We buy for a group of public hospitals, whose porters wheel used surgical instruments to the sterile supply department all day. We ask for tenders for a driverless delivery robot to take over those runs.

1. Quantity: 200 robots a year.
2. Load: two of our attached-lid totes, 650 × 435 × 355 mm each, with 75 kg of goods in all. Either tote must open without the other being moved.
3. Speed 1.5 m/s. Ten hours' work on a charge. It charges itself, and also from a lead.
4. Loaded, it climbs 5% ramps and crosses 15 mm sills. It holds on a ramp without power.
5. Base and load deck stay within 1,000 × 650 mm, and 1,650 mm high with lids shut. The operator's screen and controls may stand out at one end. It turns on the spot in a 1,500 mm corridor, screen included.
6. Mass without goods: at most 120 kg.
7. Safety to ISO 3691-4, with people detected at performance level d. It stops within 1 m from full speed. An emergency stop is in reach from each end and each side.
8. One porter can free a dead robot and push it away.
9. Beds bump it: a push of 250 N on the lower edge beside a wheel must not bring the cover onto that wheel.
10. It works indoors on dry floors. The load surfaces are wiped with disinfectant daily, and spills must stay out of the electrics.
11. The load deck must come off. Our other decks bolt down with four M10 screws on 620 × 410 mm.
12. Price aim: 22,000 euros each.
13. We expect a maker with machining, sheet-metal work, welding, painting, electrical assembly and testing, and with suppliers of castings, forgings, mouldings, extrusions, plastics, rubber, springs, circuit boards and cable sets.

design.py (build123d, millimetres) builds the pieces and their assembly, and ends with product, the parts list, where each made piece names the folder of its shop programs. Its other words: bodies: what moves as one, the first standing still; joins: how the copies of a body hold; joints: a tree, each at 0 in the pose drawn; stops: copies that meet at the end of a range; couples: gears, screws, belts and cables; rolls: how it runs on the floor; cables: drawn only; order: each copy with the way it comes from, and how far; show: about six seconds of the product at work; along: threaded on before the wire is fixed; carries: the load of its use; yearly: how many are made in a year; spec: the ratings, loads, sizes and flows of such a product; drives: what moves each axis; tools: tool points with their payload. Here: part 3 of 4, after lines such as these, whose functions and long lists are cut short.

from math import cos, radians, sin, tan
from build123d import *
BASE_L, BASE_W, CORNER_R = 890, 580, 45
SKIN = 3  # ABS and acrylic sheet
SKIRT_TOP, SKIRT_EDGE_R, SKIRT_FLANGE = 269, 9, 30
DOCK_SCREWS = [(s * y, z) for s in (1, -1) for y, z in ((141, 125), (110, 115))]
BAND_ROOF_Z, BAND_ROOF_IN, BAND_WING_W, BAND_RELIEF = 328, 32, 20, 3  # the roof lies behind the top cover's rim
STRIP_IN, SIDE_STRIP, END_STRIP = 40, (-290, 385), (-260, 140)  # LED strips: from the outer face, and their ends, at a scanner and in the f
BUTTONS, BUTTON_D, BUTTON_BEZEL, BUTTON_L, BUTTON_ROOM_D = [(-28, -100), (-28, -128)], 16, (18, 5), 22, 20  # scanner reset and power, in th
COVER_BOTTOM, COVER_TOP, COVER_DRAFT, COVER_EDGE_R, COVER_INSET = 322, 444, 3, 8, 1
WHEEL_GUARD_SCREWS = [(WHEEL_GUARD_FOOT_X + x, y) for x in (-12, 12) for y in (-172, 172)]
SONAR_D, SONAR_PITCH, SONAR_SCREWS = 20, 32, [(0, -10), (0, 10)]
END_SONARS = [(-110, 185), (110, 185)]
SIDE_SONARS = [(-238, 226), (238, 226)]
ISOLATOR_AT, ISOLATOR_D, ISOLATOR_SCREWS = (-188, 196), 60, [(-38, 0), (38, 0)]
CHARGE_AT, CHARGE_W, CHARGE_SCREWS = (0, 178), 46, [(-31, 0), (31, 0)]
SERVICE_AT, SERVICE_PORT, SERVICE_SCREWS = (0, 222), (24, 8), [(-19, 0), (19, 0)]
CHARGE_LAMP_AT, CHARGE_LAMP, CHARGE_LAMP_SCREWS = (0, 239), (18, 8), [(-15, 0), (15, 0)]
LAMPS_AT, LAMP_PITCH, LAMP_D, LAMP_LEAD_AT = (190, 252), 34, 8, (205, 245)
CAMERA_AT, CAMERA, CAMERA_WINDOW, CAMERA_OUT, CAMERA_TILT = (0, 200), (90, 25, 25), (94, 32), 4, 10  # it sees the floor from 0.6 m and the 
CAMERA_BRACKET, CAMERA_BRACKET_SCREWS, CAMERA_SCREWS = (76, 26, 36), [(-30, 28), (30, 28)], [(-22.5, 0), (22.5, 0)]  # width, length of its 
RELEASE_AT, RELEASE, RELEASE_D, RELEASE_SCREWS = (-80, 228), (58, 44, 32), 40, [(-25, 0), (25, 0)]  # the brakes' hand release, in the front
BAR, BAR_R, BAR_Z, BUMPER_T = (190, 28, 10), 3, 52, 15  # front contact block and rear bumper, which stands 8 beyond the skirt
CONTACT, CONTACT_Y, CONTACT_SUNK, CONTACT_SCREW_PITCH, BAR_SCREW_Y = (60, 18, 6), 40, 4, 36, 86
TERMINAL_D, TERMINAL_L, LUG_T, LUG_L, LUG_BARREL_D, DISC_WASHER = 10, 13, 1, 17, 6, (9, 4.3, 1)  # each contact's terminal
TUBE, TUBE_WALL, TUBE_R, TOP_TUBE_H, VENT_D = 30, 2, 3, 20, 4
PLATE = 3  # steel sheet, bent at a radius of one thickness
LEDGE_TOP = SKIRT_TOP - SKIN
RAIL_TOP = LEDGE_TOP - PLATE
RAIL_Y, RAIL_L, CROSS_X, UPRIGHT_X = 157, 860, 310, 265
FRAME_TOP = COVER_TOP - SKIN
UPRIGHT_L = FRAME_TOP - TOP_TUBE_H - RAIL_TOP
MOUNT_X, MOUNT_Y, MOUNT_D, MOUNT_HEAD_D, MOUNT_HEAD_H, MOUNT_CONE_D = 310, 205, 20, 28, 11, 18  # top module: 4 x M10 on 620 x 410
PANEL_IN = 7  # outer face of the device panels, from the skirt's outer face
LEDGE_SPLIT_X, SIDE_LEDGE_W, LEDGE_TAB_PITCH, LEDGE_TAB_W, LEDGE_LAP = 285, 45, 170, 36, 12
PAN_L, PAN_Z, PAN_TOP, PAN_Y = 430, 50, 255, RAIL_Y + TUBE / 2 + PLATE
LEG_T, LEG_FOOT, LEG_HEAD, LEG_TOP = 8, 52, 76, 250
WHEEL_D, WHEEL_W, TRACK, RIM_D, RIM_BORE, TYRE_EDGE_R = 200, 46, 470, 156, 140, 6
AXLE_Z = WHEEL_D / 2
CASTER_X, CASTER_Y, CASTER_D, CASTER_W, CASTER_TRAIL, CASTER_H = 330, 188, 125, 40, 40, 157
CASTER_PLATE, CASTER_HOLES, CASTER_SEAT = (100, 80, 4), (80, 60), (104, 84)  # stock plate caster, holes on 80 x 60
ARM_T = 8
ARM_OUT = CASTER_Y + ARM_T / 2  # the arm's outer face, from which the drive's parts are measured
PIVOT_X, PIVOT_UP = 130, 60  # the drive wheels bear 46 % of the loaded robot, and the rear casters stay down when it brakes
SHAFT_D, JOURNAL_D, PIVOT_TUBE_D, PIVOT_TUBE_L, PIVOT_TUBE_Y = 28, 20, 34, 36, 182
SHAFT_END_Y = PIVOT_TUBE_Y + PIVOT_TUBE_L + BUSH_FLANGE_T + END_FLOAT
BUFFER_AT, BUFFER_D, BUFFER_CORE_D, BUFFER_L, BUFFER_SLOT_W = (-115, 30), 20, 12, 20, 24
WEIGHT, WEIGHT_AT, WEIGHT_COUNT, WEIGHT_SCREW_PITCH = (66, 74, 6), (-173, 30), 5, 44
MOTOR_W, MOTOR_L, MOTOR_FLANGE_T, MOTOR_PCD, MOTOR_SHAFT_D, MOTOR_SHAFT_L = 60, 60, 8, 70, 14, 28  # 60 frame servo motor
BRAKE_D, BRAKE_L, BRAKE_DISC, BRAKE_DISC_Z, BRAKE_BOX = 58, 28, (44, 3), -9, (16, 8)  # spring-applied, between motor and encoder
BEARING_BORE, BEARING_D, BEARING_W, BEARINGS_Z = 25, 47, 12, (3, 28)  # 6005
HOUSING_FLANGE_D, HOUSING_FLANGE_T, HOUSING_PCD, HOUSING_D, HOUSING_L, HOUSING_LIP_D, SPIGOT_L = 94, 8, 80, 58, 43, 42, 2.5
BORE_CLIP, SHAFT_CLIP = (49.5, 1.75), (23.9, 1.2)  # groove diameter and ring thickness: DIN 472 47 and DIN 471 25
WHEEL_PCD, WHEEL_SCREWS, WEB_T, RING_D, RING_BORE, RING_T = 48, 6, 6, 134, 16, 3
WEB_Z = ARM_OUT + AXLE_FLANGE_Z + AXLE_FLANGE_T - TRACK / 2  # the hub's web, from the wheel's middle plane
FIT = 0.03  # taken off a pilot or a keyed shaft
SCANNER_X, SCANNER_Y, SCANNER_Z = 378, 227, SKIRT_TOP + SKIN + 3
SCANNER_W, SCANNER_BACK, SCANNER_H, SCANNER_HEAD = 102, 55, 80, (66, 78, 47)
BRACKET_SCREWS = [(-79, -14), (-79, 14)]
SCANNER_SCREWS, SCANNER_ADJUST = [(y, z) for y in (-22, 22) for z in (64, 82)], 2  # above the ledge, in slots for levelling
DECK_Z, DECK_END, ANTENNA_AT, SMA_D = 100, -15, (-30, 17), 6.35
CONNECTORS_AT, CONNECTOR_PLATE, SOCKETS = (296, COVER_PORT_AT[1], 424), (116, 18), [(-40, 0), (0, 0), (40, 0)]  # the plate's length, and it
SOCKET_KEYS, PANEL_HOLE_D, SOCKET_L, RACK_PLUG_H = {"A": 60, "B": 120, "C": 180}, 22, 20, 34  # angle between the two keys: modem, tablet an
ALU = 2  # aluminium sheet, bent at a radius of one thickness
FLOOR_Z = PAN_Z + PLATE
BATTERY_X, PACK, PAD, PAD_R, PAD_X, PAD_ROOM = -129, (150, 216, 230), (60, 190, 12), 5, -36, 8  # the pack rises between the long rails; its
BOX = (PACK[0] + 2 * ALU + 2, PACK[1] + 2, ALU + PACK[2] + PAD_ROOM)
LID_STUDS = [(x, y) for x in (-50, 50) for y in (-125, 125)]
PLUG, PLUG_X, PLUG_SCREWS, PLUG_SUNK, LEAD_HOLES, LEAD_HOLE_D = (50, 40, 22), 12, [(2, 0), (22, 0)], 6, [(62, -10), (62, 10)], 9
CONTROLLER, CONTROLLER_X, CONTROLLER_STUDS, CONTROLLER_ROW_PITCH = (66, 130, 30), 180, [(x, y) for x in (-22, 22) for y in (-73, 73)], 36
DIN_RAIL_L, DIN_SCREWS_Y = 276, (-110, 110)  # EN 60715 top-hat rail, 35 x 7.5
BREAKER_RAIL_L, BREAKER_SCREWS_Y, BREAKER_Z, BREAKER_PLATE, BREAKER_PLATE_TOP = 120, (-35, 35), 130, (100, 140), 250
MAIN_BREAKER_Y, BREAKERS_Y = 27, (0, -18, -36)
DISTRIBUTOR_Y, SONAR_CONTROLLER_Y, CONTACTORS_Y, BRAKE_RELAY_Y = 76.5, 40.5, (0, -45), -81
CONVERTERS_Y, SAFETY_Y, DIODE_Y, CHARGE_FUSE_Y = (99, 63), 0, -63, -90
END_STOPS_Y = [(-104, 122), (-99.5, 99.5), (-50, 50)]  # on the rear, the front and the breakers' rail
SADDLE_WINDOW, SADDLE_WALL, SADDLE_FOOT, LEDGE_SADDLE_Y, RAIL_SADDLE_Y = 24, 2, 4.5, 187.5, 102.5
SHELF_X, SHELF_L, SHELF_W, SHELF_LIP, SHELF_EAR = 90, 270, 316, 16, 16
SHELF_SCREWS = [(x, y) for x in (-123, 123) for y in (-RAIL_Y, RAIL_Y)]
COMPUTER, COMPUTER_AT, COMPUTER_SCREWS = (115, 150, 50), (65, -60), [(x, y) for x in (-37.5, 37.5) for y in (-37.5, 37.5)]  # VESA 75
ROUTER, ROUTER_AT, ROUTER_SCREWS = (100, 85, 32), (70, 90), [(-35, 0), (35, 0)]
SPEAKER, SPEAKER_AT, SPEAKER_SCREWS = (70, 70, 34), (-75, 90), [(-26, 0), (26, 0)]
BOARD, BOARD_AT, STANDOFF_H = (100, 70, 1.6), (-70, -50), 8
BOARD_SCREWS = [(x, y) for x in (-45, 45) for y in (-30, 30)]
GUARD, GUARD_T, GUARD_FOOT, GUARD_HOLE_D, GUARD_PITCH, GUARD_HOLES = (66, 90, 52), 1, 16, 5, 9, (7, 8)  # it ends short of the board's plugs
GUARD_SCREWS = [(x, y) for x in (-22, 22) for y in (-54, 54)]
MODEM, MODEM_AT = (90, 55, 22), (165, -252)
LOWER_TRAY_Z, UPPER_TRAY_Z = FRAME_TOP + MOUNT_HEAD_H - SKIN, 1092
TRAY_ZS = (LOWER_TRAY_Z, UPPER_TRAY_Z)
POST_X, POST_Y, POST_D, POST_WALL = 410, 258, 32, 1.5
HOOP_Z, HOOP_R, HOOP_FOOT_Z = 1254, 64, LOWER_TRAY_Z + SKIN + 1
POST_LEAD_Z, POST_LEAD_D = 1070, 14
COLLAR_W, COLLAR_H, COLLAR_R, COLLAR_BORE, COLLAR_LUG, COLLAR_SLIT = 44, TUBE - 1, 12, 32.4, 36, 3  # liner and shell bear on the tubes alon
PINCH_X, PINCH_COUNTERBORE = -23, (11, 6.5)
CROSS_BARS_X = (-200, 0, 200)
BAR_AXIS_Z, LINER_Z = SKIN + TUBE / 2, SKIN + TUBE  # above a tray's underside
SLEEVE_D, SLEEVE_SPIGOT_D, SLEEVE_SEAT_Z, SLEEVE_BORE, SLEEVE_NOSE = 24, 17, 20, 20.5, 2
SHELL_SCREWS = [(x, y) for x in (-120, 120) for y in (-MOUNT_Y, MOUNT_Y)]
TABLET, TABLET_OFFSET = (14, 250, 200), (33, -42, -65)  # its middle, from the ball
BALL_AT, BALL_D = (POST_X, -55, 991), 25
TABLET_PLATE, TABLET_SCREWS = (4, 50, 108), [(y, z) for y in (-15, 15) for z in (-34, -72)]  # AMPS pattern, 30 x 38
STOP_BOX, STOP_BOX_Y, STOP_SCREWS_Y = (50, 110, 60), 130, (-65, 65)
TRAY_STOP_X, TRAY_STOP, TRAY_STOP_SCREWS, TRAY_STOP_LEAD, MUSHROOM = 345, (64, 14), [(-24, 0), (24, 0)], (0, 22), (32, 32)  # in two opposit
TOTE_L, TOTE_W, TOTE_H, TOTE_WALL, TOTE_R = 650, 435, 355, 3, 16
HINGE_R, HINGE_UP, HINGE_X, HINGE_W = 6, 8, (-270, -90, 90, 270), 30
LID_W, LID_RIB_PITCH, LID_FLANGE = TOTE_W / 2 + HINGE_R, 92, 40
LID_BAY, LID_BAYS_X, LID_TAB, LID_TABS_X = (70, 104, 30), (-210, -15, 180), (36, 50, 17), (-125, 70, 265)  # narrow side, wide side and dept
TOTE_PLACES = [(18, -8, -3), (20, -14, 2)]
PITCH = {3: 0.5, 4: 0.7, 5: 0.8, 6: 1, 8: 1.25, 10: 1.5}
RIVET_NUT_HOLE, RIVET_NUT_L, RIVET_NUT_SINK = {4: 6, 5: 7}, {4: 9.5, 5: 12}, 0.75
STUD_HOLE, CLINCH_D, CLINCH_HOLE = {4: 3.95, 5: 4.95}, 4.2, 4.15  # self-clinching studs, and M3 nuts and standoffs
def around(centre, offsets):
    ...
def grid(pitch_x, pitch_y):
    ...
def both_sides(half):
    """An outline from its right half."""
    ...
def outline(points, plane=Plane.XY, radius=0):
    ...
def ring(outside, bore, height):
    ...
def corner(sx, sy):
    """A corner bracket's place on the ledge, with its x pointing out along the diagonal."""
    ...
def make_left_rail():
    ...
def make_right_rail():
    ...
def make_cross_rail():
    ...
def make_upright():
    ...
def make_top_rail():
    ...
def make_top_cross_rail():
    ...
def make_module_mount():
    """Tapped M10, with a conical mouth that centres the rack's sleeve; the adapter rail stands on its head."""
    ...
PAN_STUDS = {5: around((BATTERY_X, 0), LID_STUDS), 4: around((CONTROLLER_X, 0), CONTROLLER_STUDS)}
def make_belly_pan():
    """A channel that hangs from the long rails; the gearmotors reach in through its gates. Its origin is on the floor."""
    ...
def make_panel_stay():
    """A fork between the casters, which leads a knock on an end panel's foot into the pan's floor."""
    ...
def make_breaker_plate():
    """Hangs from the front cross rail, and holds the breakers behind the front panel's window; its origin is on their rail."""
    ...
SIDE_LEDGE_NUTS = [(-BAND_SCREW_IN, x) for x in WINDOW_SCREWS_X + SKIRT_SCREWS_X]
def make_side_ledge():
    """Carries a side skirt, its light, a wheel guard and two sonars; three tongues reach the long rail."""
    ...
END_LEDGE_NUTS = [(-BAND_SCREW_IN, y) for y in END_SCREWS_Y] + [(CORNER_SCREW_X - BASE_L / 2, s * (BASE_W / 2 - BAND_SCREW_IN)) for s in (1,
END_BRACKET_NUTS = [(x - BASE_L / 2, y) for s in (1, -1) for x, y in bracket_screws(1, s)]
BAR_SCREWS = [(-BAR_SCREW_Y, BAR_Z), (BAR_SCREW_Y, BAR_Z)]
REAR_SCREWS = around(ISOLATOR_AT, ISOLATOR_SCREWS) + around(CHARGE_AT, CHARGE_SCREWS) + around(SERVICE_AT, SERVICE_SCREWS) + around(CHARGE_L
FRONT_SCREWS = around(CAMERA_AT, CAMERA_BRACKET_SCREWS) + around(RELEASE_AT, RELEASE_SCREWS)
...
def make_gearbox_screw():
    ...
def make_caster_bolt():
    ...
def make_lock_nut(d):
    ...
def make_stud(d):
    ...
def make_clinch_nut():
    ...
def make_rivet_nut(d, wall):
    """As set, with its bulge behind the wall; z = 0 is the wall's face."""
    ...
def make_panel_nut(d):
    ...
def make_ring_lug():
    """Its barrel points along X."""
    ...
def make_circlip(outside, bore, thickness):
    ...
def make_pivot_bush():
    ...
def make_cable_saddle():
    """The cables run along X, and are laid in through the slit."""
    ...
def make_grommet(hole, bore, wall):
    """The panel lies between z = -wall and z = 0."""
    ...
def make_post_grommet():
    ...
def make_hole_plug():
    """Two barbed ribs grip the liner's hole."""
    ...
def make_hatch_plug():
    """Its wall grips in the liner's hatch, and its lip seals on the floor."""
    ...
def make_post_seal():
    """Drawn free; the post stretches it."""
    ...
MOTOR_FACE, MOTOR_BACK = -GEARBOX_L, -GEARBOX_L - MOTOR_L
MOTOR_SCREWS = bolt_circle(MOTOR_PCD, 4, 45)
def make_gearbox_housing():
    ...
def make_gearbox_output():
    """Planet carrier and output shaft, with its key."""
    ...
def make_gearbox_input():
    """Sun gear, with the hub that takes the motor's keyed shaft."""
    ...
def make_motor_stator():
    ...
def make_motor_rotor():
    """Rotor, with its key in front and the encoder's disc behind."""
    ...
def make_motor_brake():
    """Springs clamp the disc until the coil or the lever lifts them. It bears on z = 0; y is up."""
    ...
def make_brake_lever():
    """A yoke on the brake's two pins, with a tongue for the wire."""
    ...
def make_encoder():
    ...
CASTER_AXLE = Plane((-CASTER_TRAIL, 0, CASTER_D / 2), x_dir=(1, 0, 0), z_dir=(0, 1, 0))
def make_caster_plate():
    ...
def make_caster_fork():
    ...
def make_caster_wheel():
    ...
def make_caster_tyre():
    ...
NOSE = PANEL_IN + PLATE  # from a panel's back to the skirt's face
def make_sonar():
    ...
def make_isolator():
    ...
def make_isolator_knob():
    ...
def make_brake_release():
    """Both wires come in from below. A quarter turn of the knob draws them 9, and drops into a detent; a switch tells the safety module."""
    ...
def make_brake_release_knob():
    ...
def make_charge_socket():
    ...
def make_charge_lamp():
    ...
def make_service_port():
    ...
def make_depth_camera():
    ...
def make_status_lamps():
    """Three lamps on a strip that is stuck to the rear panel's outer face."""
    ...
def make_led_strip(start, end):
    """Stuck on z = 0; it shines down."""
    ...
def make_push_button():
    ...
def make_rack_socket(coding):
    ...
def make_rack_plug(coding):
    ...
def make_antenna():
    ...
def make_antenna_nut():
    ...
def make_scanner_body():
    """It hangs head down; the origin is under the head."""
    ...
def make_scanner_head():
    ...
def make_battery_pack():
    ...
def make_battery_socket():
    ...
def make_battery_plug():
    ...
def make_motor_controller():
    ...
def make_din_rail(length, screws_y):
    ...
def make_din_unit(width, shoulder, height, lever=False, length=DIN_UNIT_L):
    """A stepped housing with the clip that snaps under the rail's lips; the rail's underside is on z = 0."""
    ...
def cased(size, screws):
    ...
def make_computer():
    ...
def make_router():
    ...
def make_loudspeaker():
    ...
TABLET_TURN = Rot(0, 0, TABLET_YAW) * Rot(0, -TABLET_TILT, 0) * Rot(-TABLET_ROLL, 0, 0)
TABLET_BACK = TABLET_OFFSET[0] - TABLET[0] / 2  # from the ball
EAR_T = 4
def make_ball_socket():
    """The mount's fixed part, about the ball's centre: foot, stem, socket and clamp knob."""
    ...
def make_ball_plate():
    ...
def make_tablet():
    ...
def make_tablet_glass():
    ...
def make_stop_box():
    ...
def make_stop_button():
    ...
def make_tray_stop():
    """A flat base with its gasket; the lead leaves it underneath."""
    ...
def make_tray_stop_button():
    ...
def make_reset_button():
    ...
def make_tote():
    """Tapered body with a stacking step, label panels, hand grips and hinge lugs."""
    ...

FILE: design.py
def make_tote_lid():
    """Half lid, shut: hinged on the X axis and ribbed underneath, with three pierced bays in its edge and three tabs that lie on the other half."""
    length, edge, under = TOTE_L + 12, LID_W - 1, HINGE_R - TOTE_WALL
    root = edge - LID_BAY[2]
    with BuildPart() as lid:
        with BuildSketch(Plane.XY.offset(under)):
            Polygon(*both_sides([(length / 2, 0), (length / 2, root), (length / 2 - 20, root), (length / 2 - 26, edge)]), align=None)
            with Locations(*[(x, root + LID_BAY[2] / 2) for x in LID_BAYS_X]), GridLocations(28, 0, 2, 1):
                Circle(5, mode=Mode.SUBTRACT)
        extrude(amount=TOTE_WALL)
        for x in LID_TABS_X:
            tab = [(LID_TAB[1] / 2, edge - LID_TAB[2]), (LID_TAB[1] / 2, edge), (LID_TAB[0] / 2, edge + LID_TAB[2])]
            extrude(outline(around((x, 0), both_sides(tab)), Plane.XY.offset(HINGE_R)), amount=TOTE_WALL, dir=(0, 0, 1))
        with Locations((0, edge, HINGE_R)):
            Box(length, 2 * LID_TAB[2], 0.3, align=(Align.CENTER, Align.MIN, Align.MIN), mode=Mode.SUBTRACT)
        with BuildSketch(Plane.XY.offset(-HINGE_UP)):
            with Locations((0, 20)), GridLocations(LID_RIB_PITCH, 0, 7, 1):
                Rectangle(5, edge - 20, align=(Align.CENTER, Align.MIN))
            with Locations((0, 22)):
                Rectangle(length, 4)
            with Locations((0, edge - 2)):
                Rectangle(6 * LID_RIB_PITCH, 4)
            for wall, mode in ((4, Mode.ADD), (0, Mode.SUBTRACT)):
                for x in LID_BAYS_X:
                    add(outline(around((x, 0), both_sides([(LID_BAY[0] / 2 + wall, root - wall), (LID_BAY[1] / 2 + wall, edge)]))), mode=mode)
        extrude(amount=HINGE_UP + under)
        with Locations((0, 78), (0, 136)):
            Box(length, 4, 2 * under)
        with Locations((0, 0, HINGE_R)), GridLocations(length - 4, 0, 2, 1):
            Box(4, root, LID_FLANGE, align=(Align.CENTER, Align.MIN, Align.MAX))
        Cylinder(HINGE_R, length, rotation=(0, 90, 0))
        with Locations(*[(x, 0) for x in HINGE_X]):
            Box(HINGE_W + 1, 38, 30, mode=Mode.SUBTRACT)
        Cylinder(2.5, length, rotation=(0, 90, 0))
    return lid.part


# ---------------------------------------------------------------- places; copies count from right to left and from rear to front
SIDES = (-1, 1)
REAR, FRONT = ENDS = [Rot(0, 0, a) * Pos(BASE_L / 2, 0, 0) for a in (180, 0)]
FLANKS = [Rot(0, 0, 90 * s) * Pos(BASE_W / 2, 0, 0) for s in SIDES]
DRIVES = [Plane((0, s * ARM_OUT, AXLE_Z), x_dir=(1, 0, 0), z_dir=(0, s, 0)).location for s in SIDES]
GEARMOTORS = [drive * Pos(0, 0, -ARM_T) for drive in DRIVES]
BRAKES = [place * Pos(0, 0, MOTOR_BACK) * Rot(0, 0, a) for place, a in zip(GEARMOTORS, (0, 180))]  # both levers point up
WHEELS = [drive * Pos(0, 0, TRACK / 2 - ARM_OUT) for drive in DRIVES]
PIVOTS = [drive * Pos(PIVOT_X, -s * PIVOT_UP, -ARM_OUT) for drive, s in zip(DRIVES, SIDES)]  # on the robot's middle plane
BUFFERS = [drive * Pos(BUFFER_AT[0], -s * BUFFER_AT[1], PAN_Y - ARM_OUT) for drive, s in zip(DRIVES, SIDES)]
WEIGHTS = [drive * Pos(WEIGHT_AT[0], -s * WEIGHT_AT[1]) for drive, s in zip(DRIVES, SIDES)]
CASTERS = grid(2 * CASTER_X, 2 * CASTER_Y)
SCANNER_CORNERS, ANTENNA_CORNERS = [corner(s, s) for s in SIDES], [corner(s, -s) for s in SIDES]
SCANNERS = [place * Pos(0, 0, SCANNER_Z - LEDGE_TOP) for place in SCANNER_CORNERS]
ANTENNAS = [place * Pos(*ANTENNA_AT, DECK_Z) for place in ANTENNA_CORNERS]
BUTTON_PLACES = [REAR * Pos(*at, LEDGE_TOP) for at in BUTTONS]
RACK_SOCKETS = {coding: Pos(CONNECTORS_AT) * Pos(*at) for coding, at in zip(SOCKET_KEYS, SOCKETS)}
BATTERY = Pos(BATTERY_X, 0, FLOOR_Z)
BATTERY_TOP = BATTERY * Pos(0, 0, BOX[2] + ALU)
REAR_DIN, FRONT_DIN = [Pos(s * CROSS_X, 0, RAIL_TOP) for s in SIDES]
BREAKER_DIN = Pos(CROSS_X + TUBE / 2 + PLATE, 0, BREAKER_Z) * Rot(0, 90, 0)
SHELF = Pos(SHELF_X, 0, RAIL_TOP)
SHELF_TOP = SHELF * Pos(0, 0, ALU)
BOARD_PLACE = SHELF * Pos(*BOARD_AT, STANDOFF_H)
TRAYS = [Pos(0, 0, z) for z in TRAY_ZS]
TRAY_AXES = [Pos(0, 0, z + BAR_AXIS_Z) for z in TRAY_ZS]
COLLARS = [axes * Plane((sx * POST_X, sy * POST_Y, 0), x_dir=(sx, 0, 0), z_dir=(0, 0, sx * sy)).location for axes in TRAY_AXES for sx, sy in grid(2, 2)]  # y points outward
BALL = Pos(BALL_AT) * TABLET_TURN
STOP = Pos(POST_X, STOP_BOX_Y, UPPER_TRAY_Z)
TRAY_STOPS = [TRAYS[1] * Rot(0, 0, a) * Pos(TRAY_STOP_X, MOUNT_Y, LINER_Z + SKIN) for a in (180, 0)]
TOTES = [Pos(x, y, z + LINER_Z + SKIN) * Rot(0, 0, turn) for (x, y, turn), z in zip(TOTE_PLACES, TRAY_ZS)]
LID_HINGES = [tote * Rot(0, 0, a) * Pos(0, -LID_W, TOTE_H + HINGE_UP) for tote in TOTES for a in (0, 180)]
LID_SWING = 270
ACROSS, OVER, OUTWARD = Rot(0, 0, 90), Rot(180, 0, 0), Plane.YZ.location


def on_face(face, at, depth):
    """A place so deep behind a skirt's outer face, with z pointing out of it."""
    return face * OUTWARD * Pos(*at, -depth)


def each(places, points, z=0):
    """The points of a pattern at each of the places."""
    return [place * Pos(*p, z) for place in places for p in points]


SAFETY_SONARS, SONARS = [[on_face(face, at, NOSE) for face in faces for at in places] for faces, places in ((ENDS, END_SONARS), (FLANKS, SIDE_SONARS))]
RELEASE_PLACE = on_face(FRONT, RELEASE_AT, NOSE)
CAMERA_BRACKET_PLACE = on_face(FRONT, CAMERA_AT, NOSE)
CAMERA_PLACE = CAMERA_BRACKET_PLACE * CAMERA_SEAT
CONTACT_BLOCK = on_face(FRONT, (0, BAR_Z), PANEL_IN)
CONTACTS = each([CONTACT_BLOCK], CONTACT_PLACES, BAR[2] - CONTACT_SUNK)
LUGS = [place * Rot(0, 0, a) * OVER * Pos(0, 0, TERMINAL_L) for place, a in zip(CONTACTS, (0, 180))]  # their barrels point to each other
CONTACT_SEATS = [p * OVER for p in each(CONTACTS, CONTACT_SCREWS, CONTACT_SUNK - BAR[2])]
TERMINAL_SEATS = [p * Pos(0, 0, LUG_T) for p in LUGS]
DOCK_SEATS = [on_face(end, at, PANEL_IN) for end in ENDS for at in DOCK_SCREWS]
BLOCK_SEATS = [on_face(FRONT, at, PANEL_IN) for at in BAR_SCREWS]
DIN_SEATS = each([REAR_DIN, FRONT_DIN], [(0, y) for y in DIN_SCREWS_Y])
BREAKER_SEATS = each([BREAKER_DIN], [(0, y) for y in BREAKER_SCREWS_Y])
SHELL_SEATS = [p * OVER for p in each(TRAYS, SHELL_SCREWS)]
CONSOLE_SEATS = [Pos(POST_X, y, UPPER_TRAY_Z) * OVER for y in CONSOLE_SCREWS_Y]
SADDLES = [Pos(k * LEDGE_TAB_PITCH, s * LEDGE_SADDLE_Y, LEDGE_TOP) for s in SIDES for k in (-1, 0, 1)] + [Pos(x, y, RAIL_TOP - TUBE) * OVER for x, y in grid(2 * CROSS_X, 2 * RAIL_SADDLE_Y)]

if __name__ == "__main__":
    cross_rail, upright, top_rail, top_cross_rail, module_mount = make_cross_rail(), make_upright(), make_top_rail(), make_top_cross_rail(), make_module_mount()
    side_ledge, caster_leg, caster_seat, pivot_tube, weight_plate = make_side_ledge(), make_caster_leg(), make_caster_seat(), make_pivot_tube(), make_weight_plate()
    housing, spacer, axle, hub, tyre, wheel_ring = make_bearing_housing(), make_bearing_spacer(), make_wheel_axle(), make_wheel_hub(), make_tyre(), make_wheel_ring()
    gearbox, output, sun, stator, rotor, encoder = make_gearbox_housing(), make_gearbox_output(), make_gearbox_input(), make_motor_stator(), make_motor_rotor(), make_encoder()
    inner_ring, outer_ring = ring(32, BEARING_BORE, BEARING_W), ring(BEARING_D, 32.6, BEARING_W)
    bore_clip, shaft_clip = make_circlip(BORE_CLIP[0], 41, BORE_CLIP[1]), make_circlip(30, SHAFT_CLIP[0], SHAFT_CLIP[1])
    bush, end_washer, buffer_core, buffer = make_pivot_bush(), ring(28, 9, 3), ring(BUFFER_CORE_D, 8.2, BUFFER_L), ring(BUFFER_D, BUFFER_CORE_D, BUFFER_L - 2)
    caster_plate, caster_fork, caster_wheel, caster_tyre, caster_bolt = make_caster_plate(), make_caster_fork(), make_caster_wheel(), make_caster_tyre(), make_caster_bolt()
    side_skirt, side_window, dock_plate, side_diffuser = make_side_skirt(), make_side_window(), make_dock_plate(), make_side_diffuser()
    side_strip, end_strip, dock_spacer, dock_contact = make_led_strip(*SIDE_STRIP), make_led_strip(*END_STRIP), ring(10, 4.3, PANEL_IN - SKIN), make_dock_contact()
    sonar, scanner_bracket, scanner_body, scanner_head = make_sonar(), make_scanner_bracket(), make_scanner_body(), make_scanner_head()
    button, button_nut, socket_nut = make_push_button(), make_panel_nut(BUTTON_D), make_panel_nut(PANEL_HOLE_D)
    inner_spacer, wheel_guard, post_seal = make_inner_spacer(), make_wheel_guard(), make_post_seal()
    brake, brake_disc, brake_lever = make_motor_brake(), ring(BRAKE_DISC[0], MOTOR_SHAFT_D - FIT, BRAKE_DISC[1]), make_brake_lever()
    contact_sleeve, lug, disc_washer = make_contact_sleeve(), make_ring_lug(), ring(*DISC_WASHER)
    antenna_bracket, antenna, antenna_nut = make_antenna_bracket(), make_antenna(), make_antenna_nut()
    tray_stop, tray_stop_button, tray_grommet = make_tray_stop(), make_tray_stop_button(), make_grommet(LEAD_HOLE_D, 5, SKIN)
    din_rail, breaker, contactor, converter = make_din_rail(DIN_RAIL_L, DIN_SCREWS_Y), make_din_unit(18, 48, 72, lever=True), make_din_unit(45, 62, 82), make_din_unit(36, 78, 90)
    grommet, standoff, hole_plug = make_grommet(LEAD_HOLE_D, 5, ALU), ring(CLINCH_D, 3, STANDOFF_H), make_hole_plug()
    stay, end_stop, saddle, rack_washer = make_panel_stay(), make_din_unit(10, 24, 32, length=52), make_cable_saddle(), ring(20, 10.5, 2)
    adapter_rail, tray_rail, end_bar, cross_bar, collar, sleeve = make_adapter_rail(), make_tray_rail(), make_end_bar(), make_cross_bar(), make_post_collar(), make_bolt_sleeve()
    tote, tote_lid, clinch_nut, gearbox_screw = make_tote(), make_tote_lid(), make_clinch_nut(), make_gearbox_screw()
    cap = {size: make_cap_screw(*size) for size in ((3, 20), (4, 12), (4, 16), (4, 20), (5, 10), (5, 16), (6, 16), (6, 30), (8, 16), (8, 40), (10, 40))}
    dome = {size: make_button_screw(*size) for size in ((3, 8), (4, 8), (4, 10), (4, 12), (4, 16), (6, 16))}
    sheet_nut, tube_nut, bracket_nut = make_rivet_nut(4, PLATE), make_rivet_nut(4, TUBE_WALL), make_rivet_nut(5, PLATE)
    stud, lock_nut = {d: make_stud(d) for d in PAN_STUDS}, {d: make_lock_nut(d) for d in (4, 5, 8)}
    rail_z, top_z = RAIL_TOP - TUBE / 2, FRAME_TOP - TOP_TUBE_H / 2

    assembly = Compound(children=[
        Location() * make_belly_pan(),  # Belly pan-1
        PIVOTS[0] * make_pivot_shaft(),  # Pivot shaft-1
        Pos(0, -RAIL_Y, rail_z) * make_right_rail(),  # Right rail-1
        Pos(0, RAIL_Y, rail_z) * make_left_rail(),  # Left rail-1
        *[Pos(s * CROSS_X, 0, rail_z) * ACROSS * cross_rail for s in SIDES],  # Cross rail
        *[Pos(x, y, RAIL_TOP + UPRIGHT_L / 2) * Rot(0, 90, 0) * upright for x, y in grid(2 * UPRIGHT_X, 2 * RAIL_Y)],  # Upright
        *[Pos(0, s * RAIL_Y, top_z) * top_rail for s in SIDES],  # Top rail
        *[Rot(0, 0, a) * Pos(MOUNT_X, 0, top_z) * ACROSS * top_cross_rail for a in (180, 0)],  # Top cross rail
        *[Pos(x, y, FRAME_TOP) * module_mount for x, y in MOUNTS],  # Module mount
        REAR * make_rear_panel(),  # Rear panel-1
        FRONT * make_front_panel(),  # Front panel-1
        *[flank * side_ledge for flank in FLANKS],  # Side ledge
        *[Pos(-CASTER_X, s * (RAIL_Y + (TUBE + LEG_T) / 2) + LEG_T / 2, CASTER_H + ARM_T) * Rot(90, 0, 0) * caster_leg for s in SIDES],  # Caster leg
        *[Pos(x, y, CASTER_H) * caster_seat for x, y in CASTERS],  # Caster seat
        *[Rot(0, 0, a) * Pos(PAN_L / 2, 0, PAN_Z) * stay for a in (180, 0)],  # Panel stay
        BREAKER_DIN * Pos(0, 0, -PLATE) * make_breaker_plate(),  # Breaker plate-1
        Pos(CONNECTORS_AT) * make_connector_plate(),  # Connector plate-1
        *[Pos(x, y, PAN_Z) * stud[5] for x, y in PAN_STUDS[5]],  # Battery stud
        *[Pos(x, y, PAN_Z) * stud[4] for x, y in PAN_STUDS[4]],  # Controller stud
        *[p * sheet_nut for p in each(FLANKS, SIDE_LEDGE_NUTS, LEDGE_TOP) + each(ENDS, END_LEDGE_NUTS, LEDGE_TOP)],  # Ledge rivet nut
        *[p * sheet_nut for p in DOCK_SEATS + BLOCK_SEATS + BREAKER_SEATS],  # Panel rivet nut
        *[p * bracket_nut for p in each(ENDS, END_BRACKET_NUTS, LEDGE_TOP)],  # Bracket rivet nut
        *[p * tube_nut for p in each([SHELF], SHELF_SCREWS) + DIN_SEATS],  # Rail rivet nut
        *[p * saddle for p in SADDLES],  # Cable saddle

        DRIVES[0] * make_right_bogie_arm(),  # Right bogie arm-1
        DRIVES[1] * make_left_bogie_arm(),  # Left bogie arm-1
        *[p * Pos(0, 0, PIVOT_TUBE_Y) * pivot_tube for p in PIVOTS],  # Pivot tube
        *[p * end * bush for p in PIVOTS for end in (Pos(0, 0, PIVOT_TUBE_Y) * OVER, Pos(0, 0, PIVOT_TUBE_Y + PIVOT_TUBE_L))],  # Pivot bush
        *[p * Pos(0, 0, SHAFT_END_Y) * end_washer for p in PIVOTS],  # Pivot washer
        *[p * Pos(0, 0, SHAFT_END_Y + 3) * cap[8, 16] for p in PIVOTS],  # Pivot screw
        *[p * Pos(0, 0, 1) * buffer for p in BUFFERS],  # Bogie buffer
        *[p * buffer_core for p in BUFFERS],  # Buffer core
        *[p * Pos(0, 0, BUFFER_L) * cap[8, 40] for p in BUFFERS],  # Buffer screw
        *[p * Pos(0, 0, -PLATE) * OVER * lock_nut[8] for p in BUFFERS],  # Buffer nut
        *[p * Pos(0, 0, k * WEIGHT[2]) * weight_plate for p in WEIGHTS for k in range(WEIGHT_COUNT)],  # Weight plate
        *[p * cap[8, 40] for p in each(WEIGHTS, WEIGHT_SCREWS, WEIGHT_COUNT * WEIGHT[2])],  # Weight screw
        *[p * gearbox for p in GEARMOTORS],  # Gearbox housing
        *[p * output for p in GEARMOTORS],  # Gearbox output
        *[p * sun for p in GEARMOTORS],  # Gearbox input
        *[p * stator for p in GEARMOTORS],  # Motor stator
        *[p * rotor for p in GEARMOTORS],  # Motor rotor
        *[p * brake for p in BRAKES],  # Motor brake
        *[p * Pos(0, 0, BRAKE_DISC_Z) * brake_disc for p in BRAKES],  # Brake disc
        *[p * brake_lever for p in BRAKES],  # Brake lever
        *[p * encoder for p in GEARMOTORS],  # Motor encoder
        *[p * OVER * cap[4, 16] for p in each(GEARMOTORS, MOTOR_SCREWS, MOTOR_FACE - MOTOR_FLANGE_T)],  # Motor screw
        *[p * gearbox_screw for p in each(DRIVES, GEARBOX_SCREWS, -0.1)],  # Gearbox screw
        *[p * housing for p in DRIVES],  # Bearing housing
        *[p * cap[6, 16] for p in each(DRIVES, HOUSING_SCREWS, HOUSING_FLANGE_T)],  # Housing screw
        *[p * Pos(0, 0, z) * outer_ring for p in DRIVES for z in BEARINGS_Z],  # Bearing outer ring
        *[p * Pos(0, 0, z) * inner_ring for p in DRIVES for z in BEARINGS_Z],  # Bearing inner ring
        *[p * Pos(0, 0, BEARINGS_Z[0] + BEARING_W) * spacer for p in DRIVES],  # Bearing spacer
        *[p * Pos(0, 0, BEARINGS_Z[0] + BEARING_W) * inner_spacer for p in DRIVES],  # Inner spacer
        *[p * Pos(0, 0, BEARINGS_Z[0] - BORE_CLIP[1]) * bore_clip for p in DRIVES],  # Bore circlip
        *[p * Pos(0, 0, BEARINGS_Z[0] - SHAFT_CLIP[1]) * shaft_clip for p in DRIVES],  # Axle circlip
        *[p * axle for p in DRIVES],  # Wheel axle
        *[p * hub for p in WHEELS],  # Wheel hub
        *[p * tyre for p in WHEELS],  # Tyre
        *[p * Pos(0, 0, WEB_Z + WEB_T) * wheel_ring for p in WHEELS],  # Wheel ring
        *[p * dome[6, 16] for p in each(WHEELS, HUB_SCREWS, WEB_Z + WEB_T + RING_T)],  # Wheel screw
        *[Pos(x, y) * caster_plate for x, y in CASTERS],  # Caster plate
        *[Pos(x, y) * caster_fork for x, y in CASTERS],  # Caster fork
        *[Pos(x, y) * CASTER_AXLE.location * caster_wheel for x, y in CASTERS],  # Caster wheel
        *[Pos(x, y) * CASTER_AXLE.location * caster_tyre for x, y in CASTERS],  # Caster tyre
        *[p * OVER * caster_bolt for p in each([Pos(*c) for c in CASTERS], grid(*CASTER_HOLES), CASTER_H - CASTER_PLATE[2])],  # Caster bolt
        *[flank * wheel_guard for flank in FLANKS],  # Wheel guard
        *[p * tube_nut for p in each(FLANKS, WHEEL_GUARD_SCREWS, RAIL_TOP)],  # Wheel guard rivet nut
        *[p * dome[4, 12] for p in each(FLANKS, WHEEL_GUARD_SCREWS, LEDGE_TOP)],  # Wheel guard screw

        BATTERY * make_battery_box(),  # Battery box-1
        BATTERY * Pos(0, 0, ALU) * make_battery_pack(),  # Battery pack-1
        BATTERY * Pos(PAD_X, 0, ALU + PACK[2]) * make_battery_pad(),  # Battery pad-1
        BATTERY * make_battery_lid(),  # Battery lid-1
        *[p * lock_nut[5] for p in each([BATTERY], LID_STUDS, ALU)],  # Battery nut
        *[p * grommet for p in each([BATTERY_TOP], LEAD_HOLES)],  # Battery grommet
        BATTERY_TOP * Pos(PLUG_X, 0) * make_battery_socket(),  # Battery socket-1
        BATTERY_TOP * Pos(PLUG_X - PLUG[0], 0) * make_battery_plug(),  # Battery plug-1
        *[p * OVER * clinch_nut for p in each([BATTERY_TOP], PLUG_SCREWS, -ALU)],  # Lid clinch nut
        *[p * cap[3, 20] for p in each([BATTERY_TOP], PLUG_SCREWS, PLUG[2] - PLUG_SUNK)],  # Socket screw
        Pos(CONTROLLER_X, 0, FLOOR_Z) * make_motor_controller(),  # Motor controller-1
        *[Pos(x, y, FLOOR_Z + 3) * lock_nut[4] for x, y in PAN_STUDS[4]],  # Controller nut
        *[p * din_rail for p in (REAR_DIN, FRONT_DIN)],  # DIN rail
        BREAKER_DIN * make_din_rail(BREAKER_RAIL_L, BREAKER_SCREWS_Y),  # Breaker rail-1
        *[p * Pos(0, 0, 1) * dome[4, 10] for p in DIN_SEATS + BREAKER_SEATS],  # DIN rail screw
        *[p * Pos(0, y) * end_stop for p, ends in zip((REAR_DIN, FRONT_DIN, BREAKER_DIN), END_STOPS_Y) for y in ends],  # End stop
        BREAKER_DIN * Pos(0, MAIN_BREAKER_Y) * make_din_unit(36, 48, 72, lever=True),  # Main breaker-1
        *[BREAKER_DIN * Pos(0, y) * breaker for y in BREAKERS_Y],  # Breaker
        FRONT_DIN * Pos(0, DISTRIBUTOR_Y) * make_din_unit(36, 48, 56),  # Distribution block-1
        FRONT_DIN * Pos(0, SONAR_CONTROLLER_Y) * make_din_unit(36, 56, 76),  # Sonar controller-1
        *[FRONT_DIN * Pos(0, y) * contactor for y in CONTACTORS_Y],  # Contactor
        FRONT_DIN * Pos(0, BRAKE_RELAY_Y) * make_din_unit(27, 56, 76),  # Brake relay-1
        REAR_DIN * Pos(0, CONVERTERS_Y[0]) * converter,  # Safety supply-1
        REAR_DIN * Pos(0, CONVERTERS_Y[1]) * converter,  # Computer supply-1
        REAR_DIN * Pos(0, SAFETY_Y) * make_din_unit(90, 70, 96),  # Safety module-1
        REAR_DIN * Pos(0, DIODE_Y) * converter,  # Charge diode-1
        REAR_DIN * Pos(0, CHARGE_FUSE_Y) * make_din_unit(18, 48, 66),  # Charge fuse-1
        SHELF * make_electronics_shelf(),  # Electronics shelf-1
        *[p * dome[4, 12] for p in each([SHELF_TOP], SHELF_SCREWS)],  # Shelf screw
        SHELF_TOP * Pos(*COMPUTER_AT) * make_computer(),  # Computer-1
        SHELF_TOP * Pos(*ROUTER_AT) * make_router(),  # Router-1
        SHELF_TOP * Pos(*SPEAKER_AT) * make_loudspeaker(),  # Loudspeaker-1
        *[p * OVER * dome[4, 8] for p in each([SHELF], DEVICE_SCREWS)],  # Device screw
        *[p * standoff for p in each([BOARD_PLACE], BOARD_SCREWS, -STANDOFF_H)],  # Board standoff
        BOARD_PLACE * make_interface_board(),  # Interface board-1
        *[p * dome[3, 8] for p in each([BOARD_PLACE], BOARD_SCREWS, BOARD[2])],  # Board screw
        *[p * OVER * clinch_nut for p in each([SHELF * Pos(*BOARD_AT)], GUARD_SCREWS)],  # Shelf clinch nut
        SHELF_TOP * Pos(*BOARD_AT) * make_board_guard(),  # Board guard-1
        *[p * dome[3, 8] for p in each([SHELF_TOP * Pos(*BOARD_AT)], GUARD_SCREWS, GUARD_T)],  # Guard screw

        *[p * sonar for p in SAFETY_SONARS],  # Safety sonar
        *[p * sonar for p in SONARS],  # Sonar
        *[p * dome[3, 8] for p in each(SAFETY_SONARS + SONARS, SONAR_SCREWS, PLATE)],  # Sonar screw
        on_face(REAR, ISOLATOR_AT, NOSE) * make_isolator(),  # Isolator-1
        on_face(REAR, ISOLATOR_AT, NOSE) * make_isolator_knob(),  # Isolator knob-1
        on_face(REAR, CHARGE_AT, NOSE) * make_charge_socket(),  # Charge socket-1
        on_face(REAR, SERVICE_AT, NOSE) * make_service_port(),  # Service port-1
        on_face(REAR, CHARGE_LAMP_AT, NOSE) * make_charge_lamp(),  # Charge lamp-1
        on_face(REAR, LAMPS_AT, PANEL_IN) * make_status_lamps(),  # Status lamps-1
        *[on_face(REAR, at, PANEL_IN) * dome[3, 8] for at in REAR_SCREWS],  # Rear device screw
        CAMERA_BRACKET_PLACE * make_camera_bracket(),  # Camera bracket-1
        CAMERA_PLACE * make_depth_camera(),  # Depth camera-1
        *[p * dome[3, 8] for p in each([CAMERA_PLACE * CAMERA_TOP], CAMERA_SCREWS, PLATE)],  # Camera screw
        RELEASE_PLACE * make_brake_release(),  # Brake release-1
        RELEASE_PLACE * make_brake_release_knob(),  # Brake release knob-1
        *[on_face(FRONT, at, PANEL_IN) * dome[3, 8] for at in FRONT_SCREWS],  # Front device screw
        on_face(REAR, (0, BAR_Z), PANEL_IN) * make_bumper(),  # Bumper-1
        CONTACT_BLOCK * make_contact_block(),  # Contact block-1
        *[p * dock_contact for p in CONTACTS],  # Dock contact
        *[p * OVER * contact_sleeve for p in CONTACTS],  # Contact sleeve
        *[p * lug for p in LUGS],  # Contact lug
        *[p * disc_washer for p in CONTACT_SEATS + TERMINAL_SEATS],  # Contact washer
        *[p * Pos(0, 0, DISC_WASHER[2]) * cap[4, 12] for p in CONTACT_SEATS],  # Contact screw
        *[p * Pos(0, 0, DISC_WASHER[2]) * cap[4, 20] for p in TERMINAL_SEATS],  # Terminal screw
        *[p * Pos(0, 0, BAR[2] - BAR_COUNTERBORE[1]) * cap[4, 16] for p in BLOCK_SEATS],  # Block screw
        *[p * scanner_bracket for p in SCANNER_CORNERS],  # Scanner bracket
        *[p * scanner_body for p in SCANNERS],  # Scanner body
        *[p * scanner_head for p in SCANNERS],  # Scanner head
        *[on_face(p, at, SCANNER_BACK + PLATE) * OVER * cap[5, 10] for p in SCANNER_CORNERS for at in SCANNER_SCREWS],  # Scanner screw
        BUTTON_PLACES[0] * button,  # Scanner reset button-1
        BUTTON_PLACES[1] * button,  # Power button-1
        *[p * Pos(0, 0, -PLATE) * OVER * button_nut for p in BUTTON_PLACES],  # Button nut
        *[p * antenna_bracket for p in ANTENNA_CORNERS],  # Antenna bracket
        *[p * antenna for p in ANTENNAS],  # Antenna
        *[p * Pos(0, 0, -PLATE) * OVER * antenna_nut for p in ANTENNAS],  # Antenna nut
        *[p * cap[5, 16] for p in each(SCANNER_CORNERS + ANTENNA_CORNERS, BRACKET_SCREWS, PLATE)],  # Bracket screw
        RACK_SOCKETS["A"] * make_rack_socket("A"),  # Rack socket A-1
        RACK_SOCKETS["B"] * make_rack_socket("B"),  # Rack socket B-1
        RACK_SOCKETS["C"] * make_rack_socket("C"),  # Rack socket C-1
        *[p * Pos(0, 0, -PLATE) * OVER * socket_nut for p in RACK_SOCKETS.values()],  # Socket nut
        RACK_SOCKETS["A"] * make_rack_plug("A"),  # Rack plug A-1
        RACK_SOCKETS["B"] * make_rack_plug("B"),  # Rack plug B-1
        RACK_SOCKETS["C"] * make_rack_plug("C"),  # Rack plug C-1

        REAR * make_rear_skirt(),  # Rear skirt-1
        FRONT * make_front_skirt(),  # Front skirt-1
        *[flank * side_skirt for flank in FLANKS],  # Side skirt
        *[flank * side_window for flank in FLANKS],  # Side window
        *[end * dock_plate for end in ENDS],  # Dock plate
        *[p * dock_spacer for p in DOCK_SEATS],  # Dock spacer
        *[p * Pos(0, 0, PANEL_IN) * dome[4, 16] for p in DOCK_SEATS],  # Dock screw
        *[flank * Pos(-STRIP_IN, 0, BAND_ROOF_Z) * side_strip for flank in FLANKS],  # Side LED strip
        *[end * Pos(-STRIP_IN, 0, BAND_ROOF_Z) * end_strip for end in ENDS],  # End LED strip
        *[flank * side_diffuser for flank in FLANKS],  # Side diffuser
        REAR * make_rear_diffuser(),  # Rear diffuser-1
        FRONT * make_end_diffuser(),  # End diffuser-1
        *[p * dome[4, 16] for p in each(FLANKS, SIDE_BAND_SCREWS, SKIRT_TOP + SKIN) + each(ENDS, END_SKIRT_HOLES, SKIRT_TOP + SKIN)],  # Band screw
        Pos(0, 0, COVER_BOTTOM) * make_top_cover(),  # Top cover-1

        *[TRAY_AXES[0] * Pos(0, s * MOUNT_Y) * adapter_rail for s in SIDES],  # Adapter rail
        *[TRAY_AXES[1] * Rot(0, 0, a) * Pos(0, MOUNT_Y) * tray_rail for a in (180, 0)],  # Tray rail
        *[TRAY_AXES[k] * Pos(s * POST_X, 0) * ACROSS * end_bar for k, s in ((0, -1), (0, 1), (1, -1))],  # End bar
        TRAY_AXES[1] * Pos(POST_X, 0) * ACROSS * make_console_bar(),  # Console bar-1
        *[axes * Pos(x, 0) * ACROSS * cross_bar for axes in TRAY_AXES for x in CROSS_BARS_X],  # Cross bar
        *[p * collar for p in COLLARS],  # Post collar
        *[p * sleeve for p in each(TRAYS[:1], MOUNTS)],  # Bolt sleeve
        *[p * Pos(0, 0, -SKIN) * tube_nut for p in SHELL_SEATS + CONSOLE_SEATS],  # Tray rivet nut
        *[p * tube_nut for p in each(TRAY_STOPS, TRAY_STOP_SCREWS, -SKIN)],  # Stop rivet nut
        *[p * rack_washer for p in each(TRAYS[:1], MOUNTS, SLEEVE_SEAT_Z)],  # Rack washer
        *[p * cap[10, 40] for p in each(TRAYS[:1], MOUNTS, SLEEVE_SEAT_Z + 2)],  # Rack bolt
        Pos(-POST_X, 0, HOOP_FOOT_Z) * make_rear_hoop(),  # Rear hoop-1
        Pos(POST_X, 0, HOOP_FOOT_Z) * make_front_hoop(),  # Front hoop-1
        *[p * Pos(PINCH_X, COLLAR_W / 2 - PINCH_COUNTERBORE[1]) * Rot(-90, 0, 0) * cap[6, 30] for p in COLLARS],  # Pinch screw
        Pos(POST_X, POST_D / 2 - POST_Y, POST_LEAD_Z) * Rot(-90, 0, 0) * make_post_grommet(),  # Post grommet-1

        TRAYS[0] * make_lower_tray_shell(),  # Lower tray shell-1
        TRAYS[1] * make_upper_tray_shell(),  # Upper tray shell-1
        TRAYS[0] * make_lower_liner(),  # Lower liner-1
        TRAYS[1] * make_upper_liner(),  # Upper liner-1
        *[p * dome[4, 12] for p in SHELL_SEATS],  # Shell screw
        *[p * hole_plug for p in each(TRAYS[:1], MOUNTS, LINER_Z + SKIN)],  # Hole plug
        TRAYS[0] * Pos(0, 0, LINER_Z + SKIN) * make_hatch_plug(),  # Hatch plug-1
        *[p * post_seal for p in each(TRAYS, POSTS, LINER_Z + SKIN)],  # Post seal
        TRAYS[0] * Pos(*MODEM_AT, SKIN) * cased(MODEM, []),  # Modem-1
        Pos(BALL_AT) * make_ball_socket(),  # Mount socket-1
        BALL * make_ball_plate(),  # Mount ball-1
        BALL * Pos(TABLET_OFFSET) * make_tablet(),  # Tablet-1
        BALL * Pos(TABLET_OFFSET) * make_tablet_glass(),  # Tablet glass-1
        *[on_face(BALL, at, TABLET_PLATE[0] - TABLET_BACK) * OVER * dome[4, 10] for at in TABLET_SCREWS],  # Tablet screw
        STOP * make_stop_box(),  # Stop box-1
        on_face(STOP, (-24, -STOP_BOX[2] / 2), -STOP_BOX[0] / 2) * make_stop_button(),  # Stop button-1
        on_face(STOP, (28, -STOP_BOX[2] / 2), -STOP_BOX[0] / 2) * make_reset_button(),  # Stop reset button-1
        *[p * Pos(0, 0, EAR_T) * dome[4, 16] for p in CONSOLE_SEATS],  # Console screw
        *[p * tray_stop for p in TRAY_STOPS],  # Tray stop
        *[p * Pos(0, 0, TRAY_STOP[1]) * tray_stop_button for p in TRAY_STOPS],  # Tray stop button
        *[p * dome[4, 16] for p in each(TRAY_STOPS, TRAY_STOP_SCREWS, EAR_T)],  # Tray stop screw
        *[p * OVER * tray_grommet for p in each(TRAYS[1:], TRAY_GROMMETS)],  # Tray grommet
        *[p * tote for p in TOTES],  # Tote
        *[p * Rot(LID_SWING, 0, 0) * tote_lid for p in LID_HINGES],  # Tote lid
    ])


# ---------------------------------------------------------------- the product's description
def made(material, finish, *names):
    return {name: {"folder": name.lower().replace(" ", "_"), "material": material, "finish": finish} for name in names}


def bought(what, finish, grams, **more):
    return {"bought": what, "finish": finish, "grams": grams, **more}


def thread(d, start, end, male=False, pitch=None):
    return {"male": male, "d": d, "pitch": pitch or PITCH[d], "from": list(start), "to": list(end)}


def tapped(d, points, depth):
    """Holes from z = 0 to z = depth."""
    return [thread(d, (*p, 0), (*p, depth)) for p in points]


def copies(name, count, block=0):
    """So many copies of a piece; block 1 gives the next as many."""
    return [f"{name}-{block * count + k + 1}" for k in range(count)]


def joined(name, hosts, word):
    """The copies of a piece, each joined to its host in turn."""
    return [[f"{name}-{k + 1}", host, word] for k, host in enumerate(hosts)]


def times(count, *names):
    return [name for name in names for k in range(count)]


def rivet_nut(d):
    length = RIVET_NUT_L[d]
    return bought(f"blind rivet nut M{d}, knurled, small countersunk head", "zinc steel", 0.3 * d, set=True, threads=[thread(d, (0, 0, 1.5 * d - length), (0, 0, -length))])


def put(names, way=None, travel=40, **more):
    step = {"put": [names] if isinstance(names, str) else names, **more}
    return {**step, "from": list(way), "travel": travel} if way else step


def group(name, *steps):
    return {"group": name, "steps": list(steps)}


def way_of(place, direction):
    return tuple(round(v, 4) for v in (place * Pos(*direction)).position - place.position)


def point_of(place, point=(0, 0, 0)):
    return [round(v, 2) for v in (place * Pos(*point)).position]


UP, DOWN, AHEAD, ASTERN, LEFT, RIGHT = (0, 0, 1), (0, 0, -1), (1, 0, 0), (-1, 0, 0), (0, 1, 0), (0, -1, 0)
HANDS = ("right", "left")
ARMS, RAILS, PANELS = ("Right bogie arm-1", "Left bogie arm-1"), ("Right rail-1", "Left rail-1"), ("Rear panel-1", "Front panel-1")
LEDGES, END_DIFFUSERS = copies("Side ledge", 2), ("Rear diffuser-1", "End diffuser-1")
DIN_UNITS = {
    "DIN rail-1": ["Safety supply-1", "Computer supply-1", "Safety module-1", "Charge diode-1", "Charge fuse-1", *copies("End stop", 2)],
    "DIN rail-2": ["Distribution block-1", "Sonar controller-1", *copies("Contactor", 2), "Brake relay-1", *copies("End stop", 2, 1)],
    "Breaker rail-1": ["Main breaker-1", *copies("Breaker", 3), *copies("End stop", 2, 2)]}
SOCKET_COPIES, PLUG_COPIES = [[f"Rack {half} {coding}-1" for coding in SOCKET_KEYS] for half in ("socket", "plug")]
TRAY_BARS = [(copies("Adapter rail", 2), ["End bar-1", "End bar-2"]), (copies("Tray rail", 2), ["End bar-3", "Console bar-1"])]

MOTOR = "brushless DC motor 24 V 250 W, 3000 rpm, with Hall sensors, a spring-applied brake of 0.6 N m with release lever, and a two-output safety encoder"
RELEASE_UNIT = "quarter-turn release for two Bowden cables, with detent and NC switch, 24 V"
GEARBOX = "planetary gearbox 20:1, 60 frame, 44 N m"
BUFFER = "rubber buffer sleeve 20 x 20, bonded to a steel core for M8"
CASTER = "swivel castor 125 x 40, plate 100 x 80, 150 kg"
SCANNER = "compact safety laser scanner 270 deg with switched fields, 24 V 4 W"
ISOLATOR = "rotary battery isolator switch, 2-pole, 48 V 63 A"
BALL_MOUNT = "friction ball mount, 25 mm ball, with its own clamp"
TABLET_PC = "touchscreen tablet 12 in, 12 V 12 W"
STOP_UNIT = "emergency stop box with two NC contacts and a lit reset button, 24 V"
TRAY_STOP_UNIT = "flat surface-mounted emergency stop with two NC contacts and a four-core lead, 24 V"
TOTE = "attached-lid tote 650 x 435 x 355"
TOTE_BLUE, BAND_RED, TRAY_GREY = "#1732a0 plastic", "#ff8f80 plastic", "#55565c plastic"

PIECES = {
    **made("mild steel S235", "black paint", "Belly pan", "Right rail", "Left rail", "Cross rail", "Upright", "Top rail", "Top cross rail", "Rear panel", "Front panel", "Side ledge",
           "Panel stay", "Breaker plate", "Weight plate", "Scanner bracket", "Antenna bracket", "Camera bracket", "Connector plate"),
    **made("structural steel S355", "black paint", "Caster leg", "Caster seat", "Right bogie arm", "Left bogie arm", "Pivot shaft", "Module mount", "Pivot tube"),
    **made("steel C45", "blackened steel", "Wheel axle"),
    **made("aluminium 6061-T6", "aluminium", "Bearing housing", "Bearing spacer", "Inner spacer", "Wheel hub", "Post collar", "Bolt sleeve"),
    **made("aluminium 6063-T6", "aluminium", "Adapter rail", "Tray rail", "End bar", "Console bar", "Cross bar"),
    **made("aluminium 5052-H32", "aluminium", "Battery box", "Battery lid", "Electronics shelf", "Wheel guard"),
    **made("aluminium 5052-H32", "black paint", "Wheel ring"),
    **made("galvanised steel DX51D", "zinc steel", "Board guard"),
    **made("stainless steel 304", "#6e6e6a stainless steel", "Rear hoop", "Front hoop"),
    **made("rubber", "dark grey rubber", "Tyre"),
    **made("rubber EPDM", "black rubber", "Bumper"),
    **made("foam", "dark grey foam", "Battery pad"),
    **made("ABS", "white plastic", "Top cover", "Rear skirt", "Front skirt", "Side skirt", "Dock plate", "Lower tray shell", "Upper tray shell"),
    **made("ABS", TRAY_GREY, "Lower liner", "Upper liner"),
    **made("acrylic", "#35323c plastic", "Side window"),
    **made("acrylic", BAND_RED, "Side diffuser", "End diffuser", "Rear diffuser"),
    **made("phenolic laminate", "black plastic", "Contact block"),
    **made("copper", "nickel", "Dock contact", "Contact sleeve"),
    **made("FR4", "green", "Interface board"),

    "Gearbox housing": bought(GEARBOX, "blackened steel", 650, threads=tapped(5, GEARBOX_SCREWS, -10) + [thread(4, (*p, MOTOR_FACE), (*p, MOTOR_FACE + 10)) for p in MOTOR_SCREWS]),
    "Gearbox output": bought(GEARBOX, "steel", 340),
    "Gearbox input": bought(GEARBOX, "steel", 130),
    "Motor stator": bought(MOTOR, "black paint", 720),
    "Motor rotor": bought(MOTOR, "steel", 340),
    "Motor brake": bought(MOTOR, "zinc steel", 380),
    "Brake disc": bought(MOTOR, "dark grey plastic", 20),
    "Brake lever": bought(MOTOR, "zinc steel", 35),
    "Motor encoder": bought(MOTOR, "black plastic", 50),
    "Brake release": bought(RELEASE_UNIT, "black plastic", 130, threads=tapped(3, RELEASE_SCREWS, -6)),
    "Brake release knob": bought(RELEASE_UNIT, "black plastic", 15),
    "Bearing outer ring": {"bought": "BEARING 6005"},
    "Bearing inner ring": {"bought": "BEARING 6005"},
    "Bore circlip": bought("DIN 472 circlip 47 x 1.75", "blackened steel", 7, material="spring steel", flexible=True),
    "Axle circlip": bought("DIN 471 circlip 25 x 1.2", "blackened steel", 2, material="spring steel", flexible=True),
    "Pivot bush": bought("flanged polymer plain bush 20 x 23 x 16.5", "dark grey plastic", 3, material="acetal (POM)"),
    "Pivot washer": bought("ISO 7094 washer M8, 9 x 28 x 3", "zinc steel", 13),
    "Bogie buffer": bought(BUFFER, "black rubber", 4, material="rubber NR"),
    "Buffer core": bought(BUFFER, "zinc steel", 9),
    "Caster plate": bought(CASTER, "zinc steel", 330),
    "Caster fork": bought(CASTER, "zinc steel", 380),
    "Caster wheel": bought(CASTER, "grey plastic", 170),
    "Caster tyre": bought(CASTER, "dark grey rubber", 220),

    "Battery pack": bought("lithium NMC battery pack 24 V 80 Ah with protection board, CAN link, 50 A fuse, thermistor and strap handle", "#2a62b8 plastic", 13000),
    "Battery socket": bought("two-pole battery connector 50 A, fixed half", "#5a78d0 plastic", 45),
    "Battery plug": bought("two-pole battery plug 50 A", "#5a78d0 plastic", 45),
    "Battery grommet": bought("rubber grommet 9 x 5", "light grey rubber", 1, material="rubber EPDM"),
    "Motor controller": bought("two-channel brushless motor controller 24 V, 2 x 15 A, 2 x 30 A peak, with its own logic supply and precharge", "black paint", 380),
    "DIN rail": bought("EN 60715 top-hat rail 35 x 7.5, 276 long", "zinc steel", 90),
    "Breaker rail": bought("EN 60715 top-hat rail 35 x 7.5, 120 long", "zinc steel", 40),
    "End stop": bought("end bracket with DIN rail clip and clamping screw", "grey plastic", 12),
    "Distribution block": bought("two-pole distribution terminal block 80 A with DIN rail clip", "grey plastic", 110),
    "Charge diode": bought("blocking diode module 24 V, two inputs of 20 A, with DIN rail clip", "#3a5a8c plastic", 250),
    "Charge fuse": bought("fuse holder with a DC fuse 10 x 38, 25 A, with DIN rail clip", "light grey plastic", 60),
    "Main breaker": bought("DC circuit breaker 32 A, 2-pole, with DIN rail clip", "light grey plastic", 240),
    "Breaker": bought("DC circuit breaker 6 A, one pole and return, with DIN rail clip", "light grey plastic", 120),
    "Contactor": bought("safety contactor 40 A, coil 24 V, with DIN rail clip", "grey plastic", 350),
    "Brake relay": bought("safety relay for two brake coils of 24 V 7 W, which it holds at 2 W, with feedback contact, with DIN rail clip", "grey plastic", 120),
    "Sonar controller": bought("evaluation unit PL d for four ultrasonic safety sensors, two safety outputs, 24 V 3 W, with DIN rail clip", "yellow plastic", 200),
    "Safety supply": bought("DC/DC converter, 18 to 36 V in, regulated 24 V 100 W out, with DIN rail clip", "#3a5a8c plastic", 260),
    "Computer supply": bought("DC/DC converter 24 V to 12 V 60 W with DIN rail clip", "#3a5a8c plastic", 220),
    "Safety module": bought("safety controller PL d with speed monitoring for two encoders, 24 V 4 W, with DIN rail clip", "yellow plastic", 400),
    "Computer": bought("fanless computer 12 V 20 W with Wi-Fi, Bluetooth and CAN", "dark grey paint", 1000, threads=tapped(4, COMPUTER_SCREWS, 8)),
    "Router": bought("Ethernet and Wi-Fi router 12 V 4 W", "grey paint", 280, threads=tapped(4, ROUTER_SCREWS, 8)),
    "Loudspeaker": bought("boxed loudspeaker 4 ohm 3 W", "black plastic", 150, threads=tapped(4, SPEAKER_SCREWS, 8)),
    "Modem": bought("5G modem, USB 5 V 4 W, with built-in antennas", "black plastic", 140),
    "Sonar": bought("ultrasonic range sensor, two transducers, 5 V 0.1 W", "black plastic", 25, threads=tapped(3, SONAR_SCREWS, -6)),
    "Safety sonar": bought("ultrasonic safety sensor, two transducers, field 50 x 30 deg to 2 m, 24 V 0.2 W", "black plastic", 35, threads=tapped(3, SONAR_SCREWS, -6)),
    "Isolator": bought(ISOLATOR, "black plastic", 190, threads=tapped(3, ISOLATOR_SCREWS, -6)),
    "Isolator knob": bought(ISOLATOR, "#a04a1e plastic", 25),
    "Charge socket": bought("two-pole charging socket 24 V 20 A with pilot contact", "black plastic", 60, threads=tapped(3, CHARGE_SCREWS, -6)),
    "Charge lamp": bought("panel indicator LED 24 V 0.2 W", "white plastic", 6, threads=tapped(3, CHARGE_LAMP_SCREWS, -6)),
    "Service port": bought("panel USB socket", "grey plastic", 15, threads=tapped(3, SERVICE_SCREWS, -6)),
    "Status lamps": bought("self-adhesive strip with three indicator LEDs 5 V 0.2 W", "#e8ffe0 plastic", 8),
    "Depth camera": bought("depth camera 90 x 25 x 25, USB 5 V 2 W", "black plastic", 75, threads=[thread(3, *[point_of(CAMERA_TOP, (*p, z)) for z in (0, -6)]) for p in CAMERA_SCREWS]),
    "Scanner body": bought(SCANNER, "yellow paint", 490, threads=[thread(5, (-SCANNER_BACK, y, z + LEDGE_TOP - SCANNER_Z), (9 - SCANNER_BACK, y, z + LEDGE_TOP - SCANNER_Z)) for y, z in SCANNER_SCREWS]),
    "Scanner head": bought(SCANNER, "black plastic", 180),
    **{name: bought(f"push button 16 mm with a {colour} lit ring, 24 V", "black plastic", 12, threads=[thread(BUTTON_D, (0, 0, 0), (0, 0, -14), True, 1)]) for name, colour in (("Scanner reset button", "yellow"), ("Power button", "blue"))},
    **{f"Rack socket {coding}": bought(f"round panel socket 22 mm, keyed {coding}, 24 V 3 A", "black plastic", 20, threads=[thread(PANEL_HOLE_D, (0, 0, 0), (0, 0, -SOCKET_L), True, 1)]) for coding in SOCKET_KEYS},
    **{f"Rack plug {coding}": bought(f"round cable plug with latch, keyed {coding}, 24 V 3 A", "black plastic", 18) for coding in SOCKET_KEYS},
    **{name: bought(f"panel nut M{d} x 1", "nickel", grams, threads=[thread(d, (0, 0, 0), (0, 0, 3), pitch=1)]) for name, d, grams in (("Button nut", BUTTON_D, 2.5), ("Socket nut", PANEL_HOLE_D, 4))},
    "Contact lug": bought("crimp ring lug M4, 6 mm2", "nickel", 2, material="copper"),
    "Contact washer": bought("DIN 6796 conical washer M4, 9 x 4.3 x 1", "zinc steel", 0.4, material="spring steel"),  # its screw presses it flat
    "Antenna": bought("Wi-Fi stub antenna on an SMA bulkhead", "black plastic", 12, threads=[thread(SMA_D, (0, 0, 0), (0, 0, -10), True, 0.7)]),
    "Antenna nut": bought("SMA bulkhead nut", "brass", 0.4, threads=[thread(SMA_D, (0, 0, 0), (0, 0, 2), pitch=0.7)]),
    "Side LED strip": bought("self-adhesive RGB LED strip 24 V 5 W, 675 long", "white plastic", 17),
    "End LED strip": bought("self-adhesive RGB LED strip 24 V 3 W, 400 long", "white plastic", 10),
    "Dock spacer": bought("ABS spacer 10 x 4.3 x 4", "white plastic", 0.3, material="ABS"),
    "Cable saddle": bought("self-adhesive cable saddle 24 x 24", "white plastic", 5, material="PA6"),
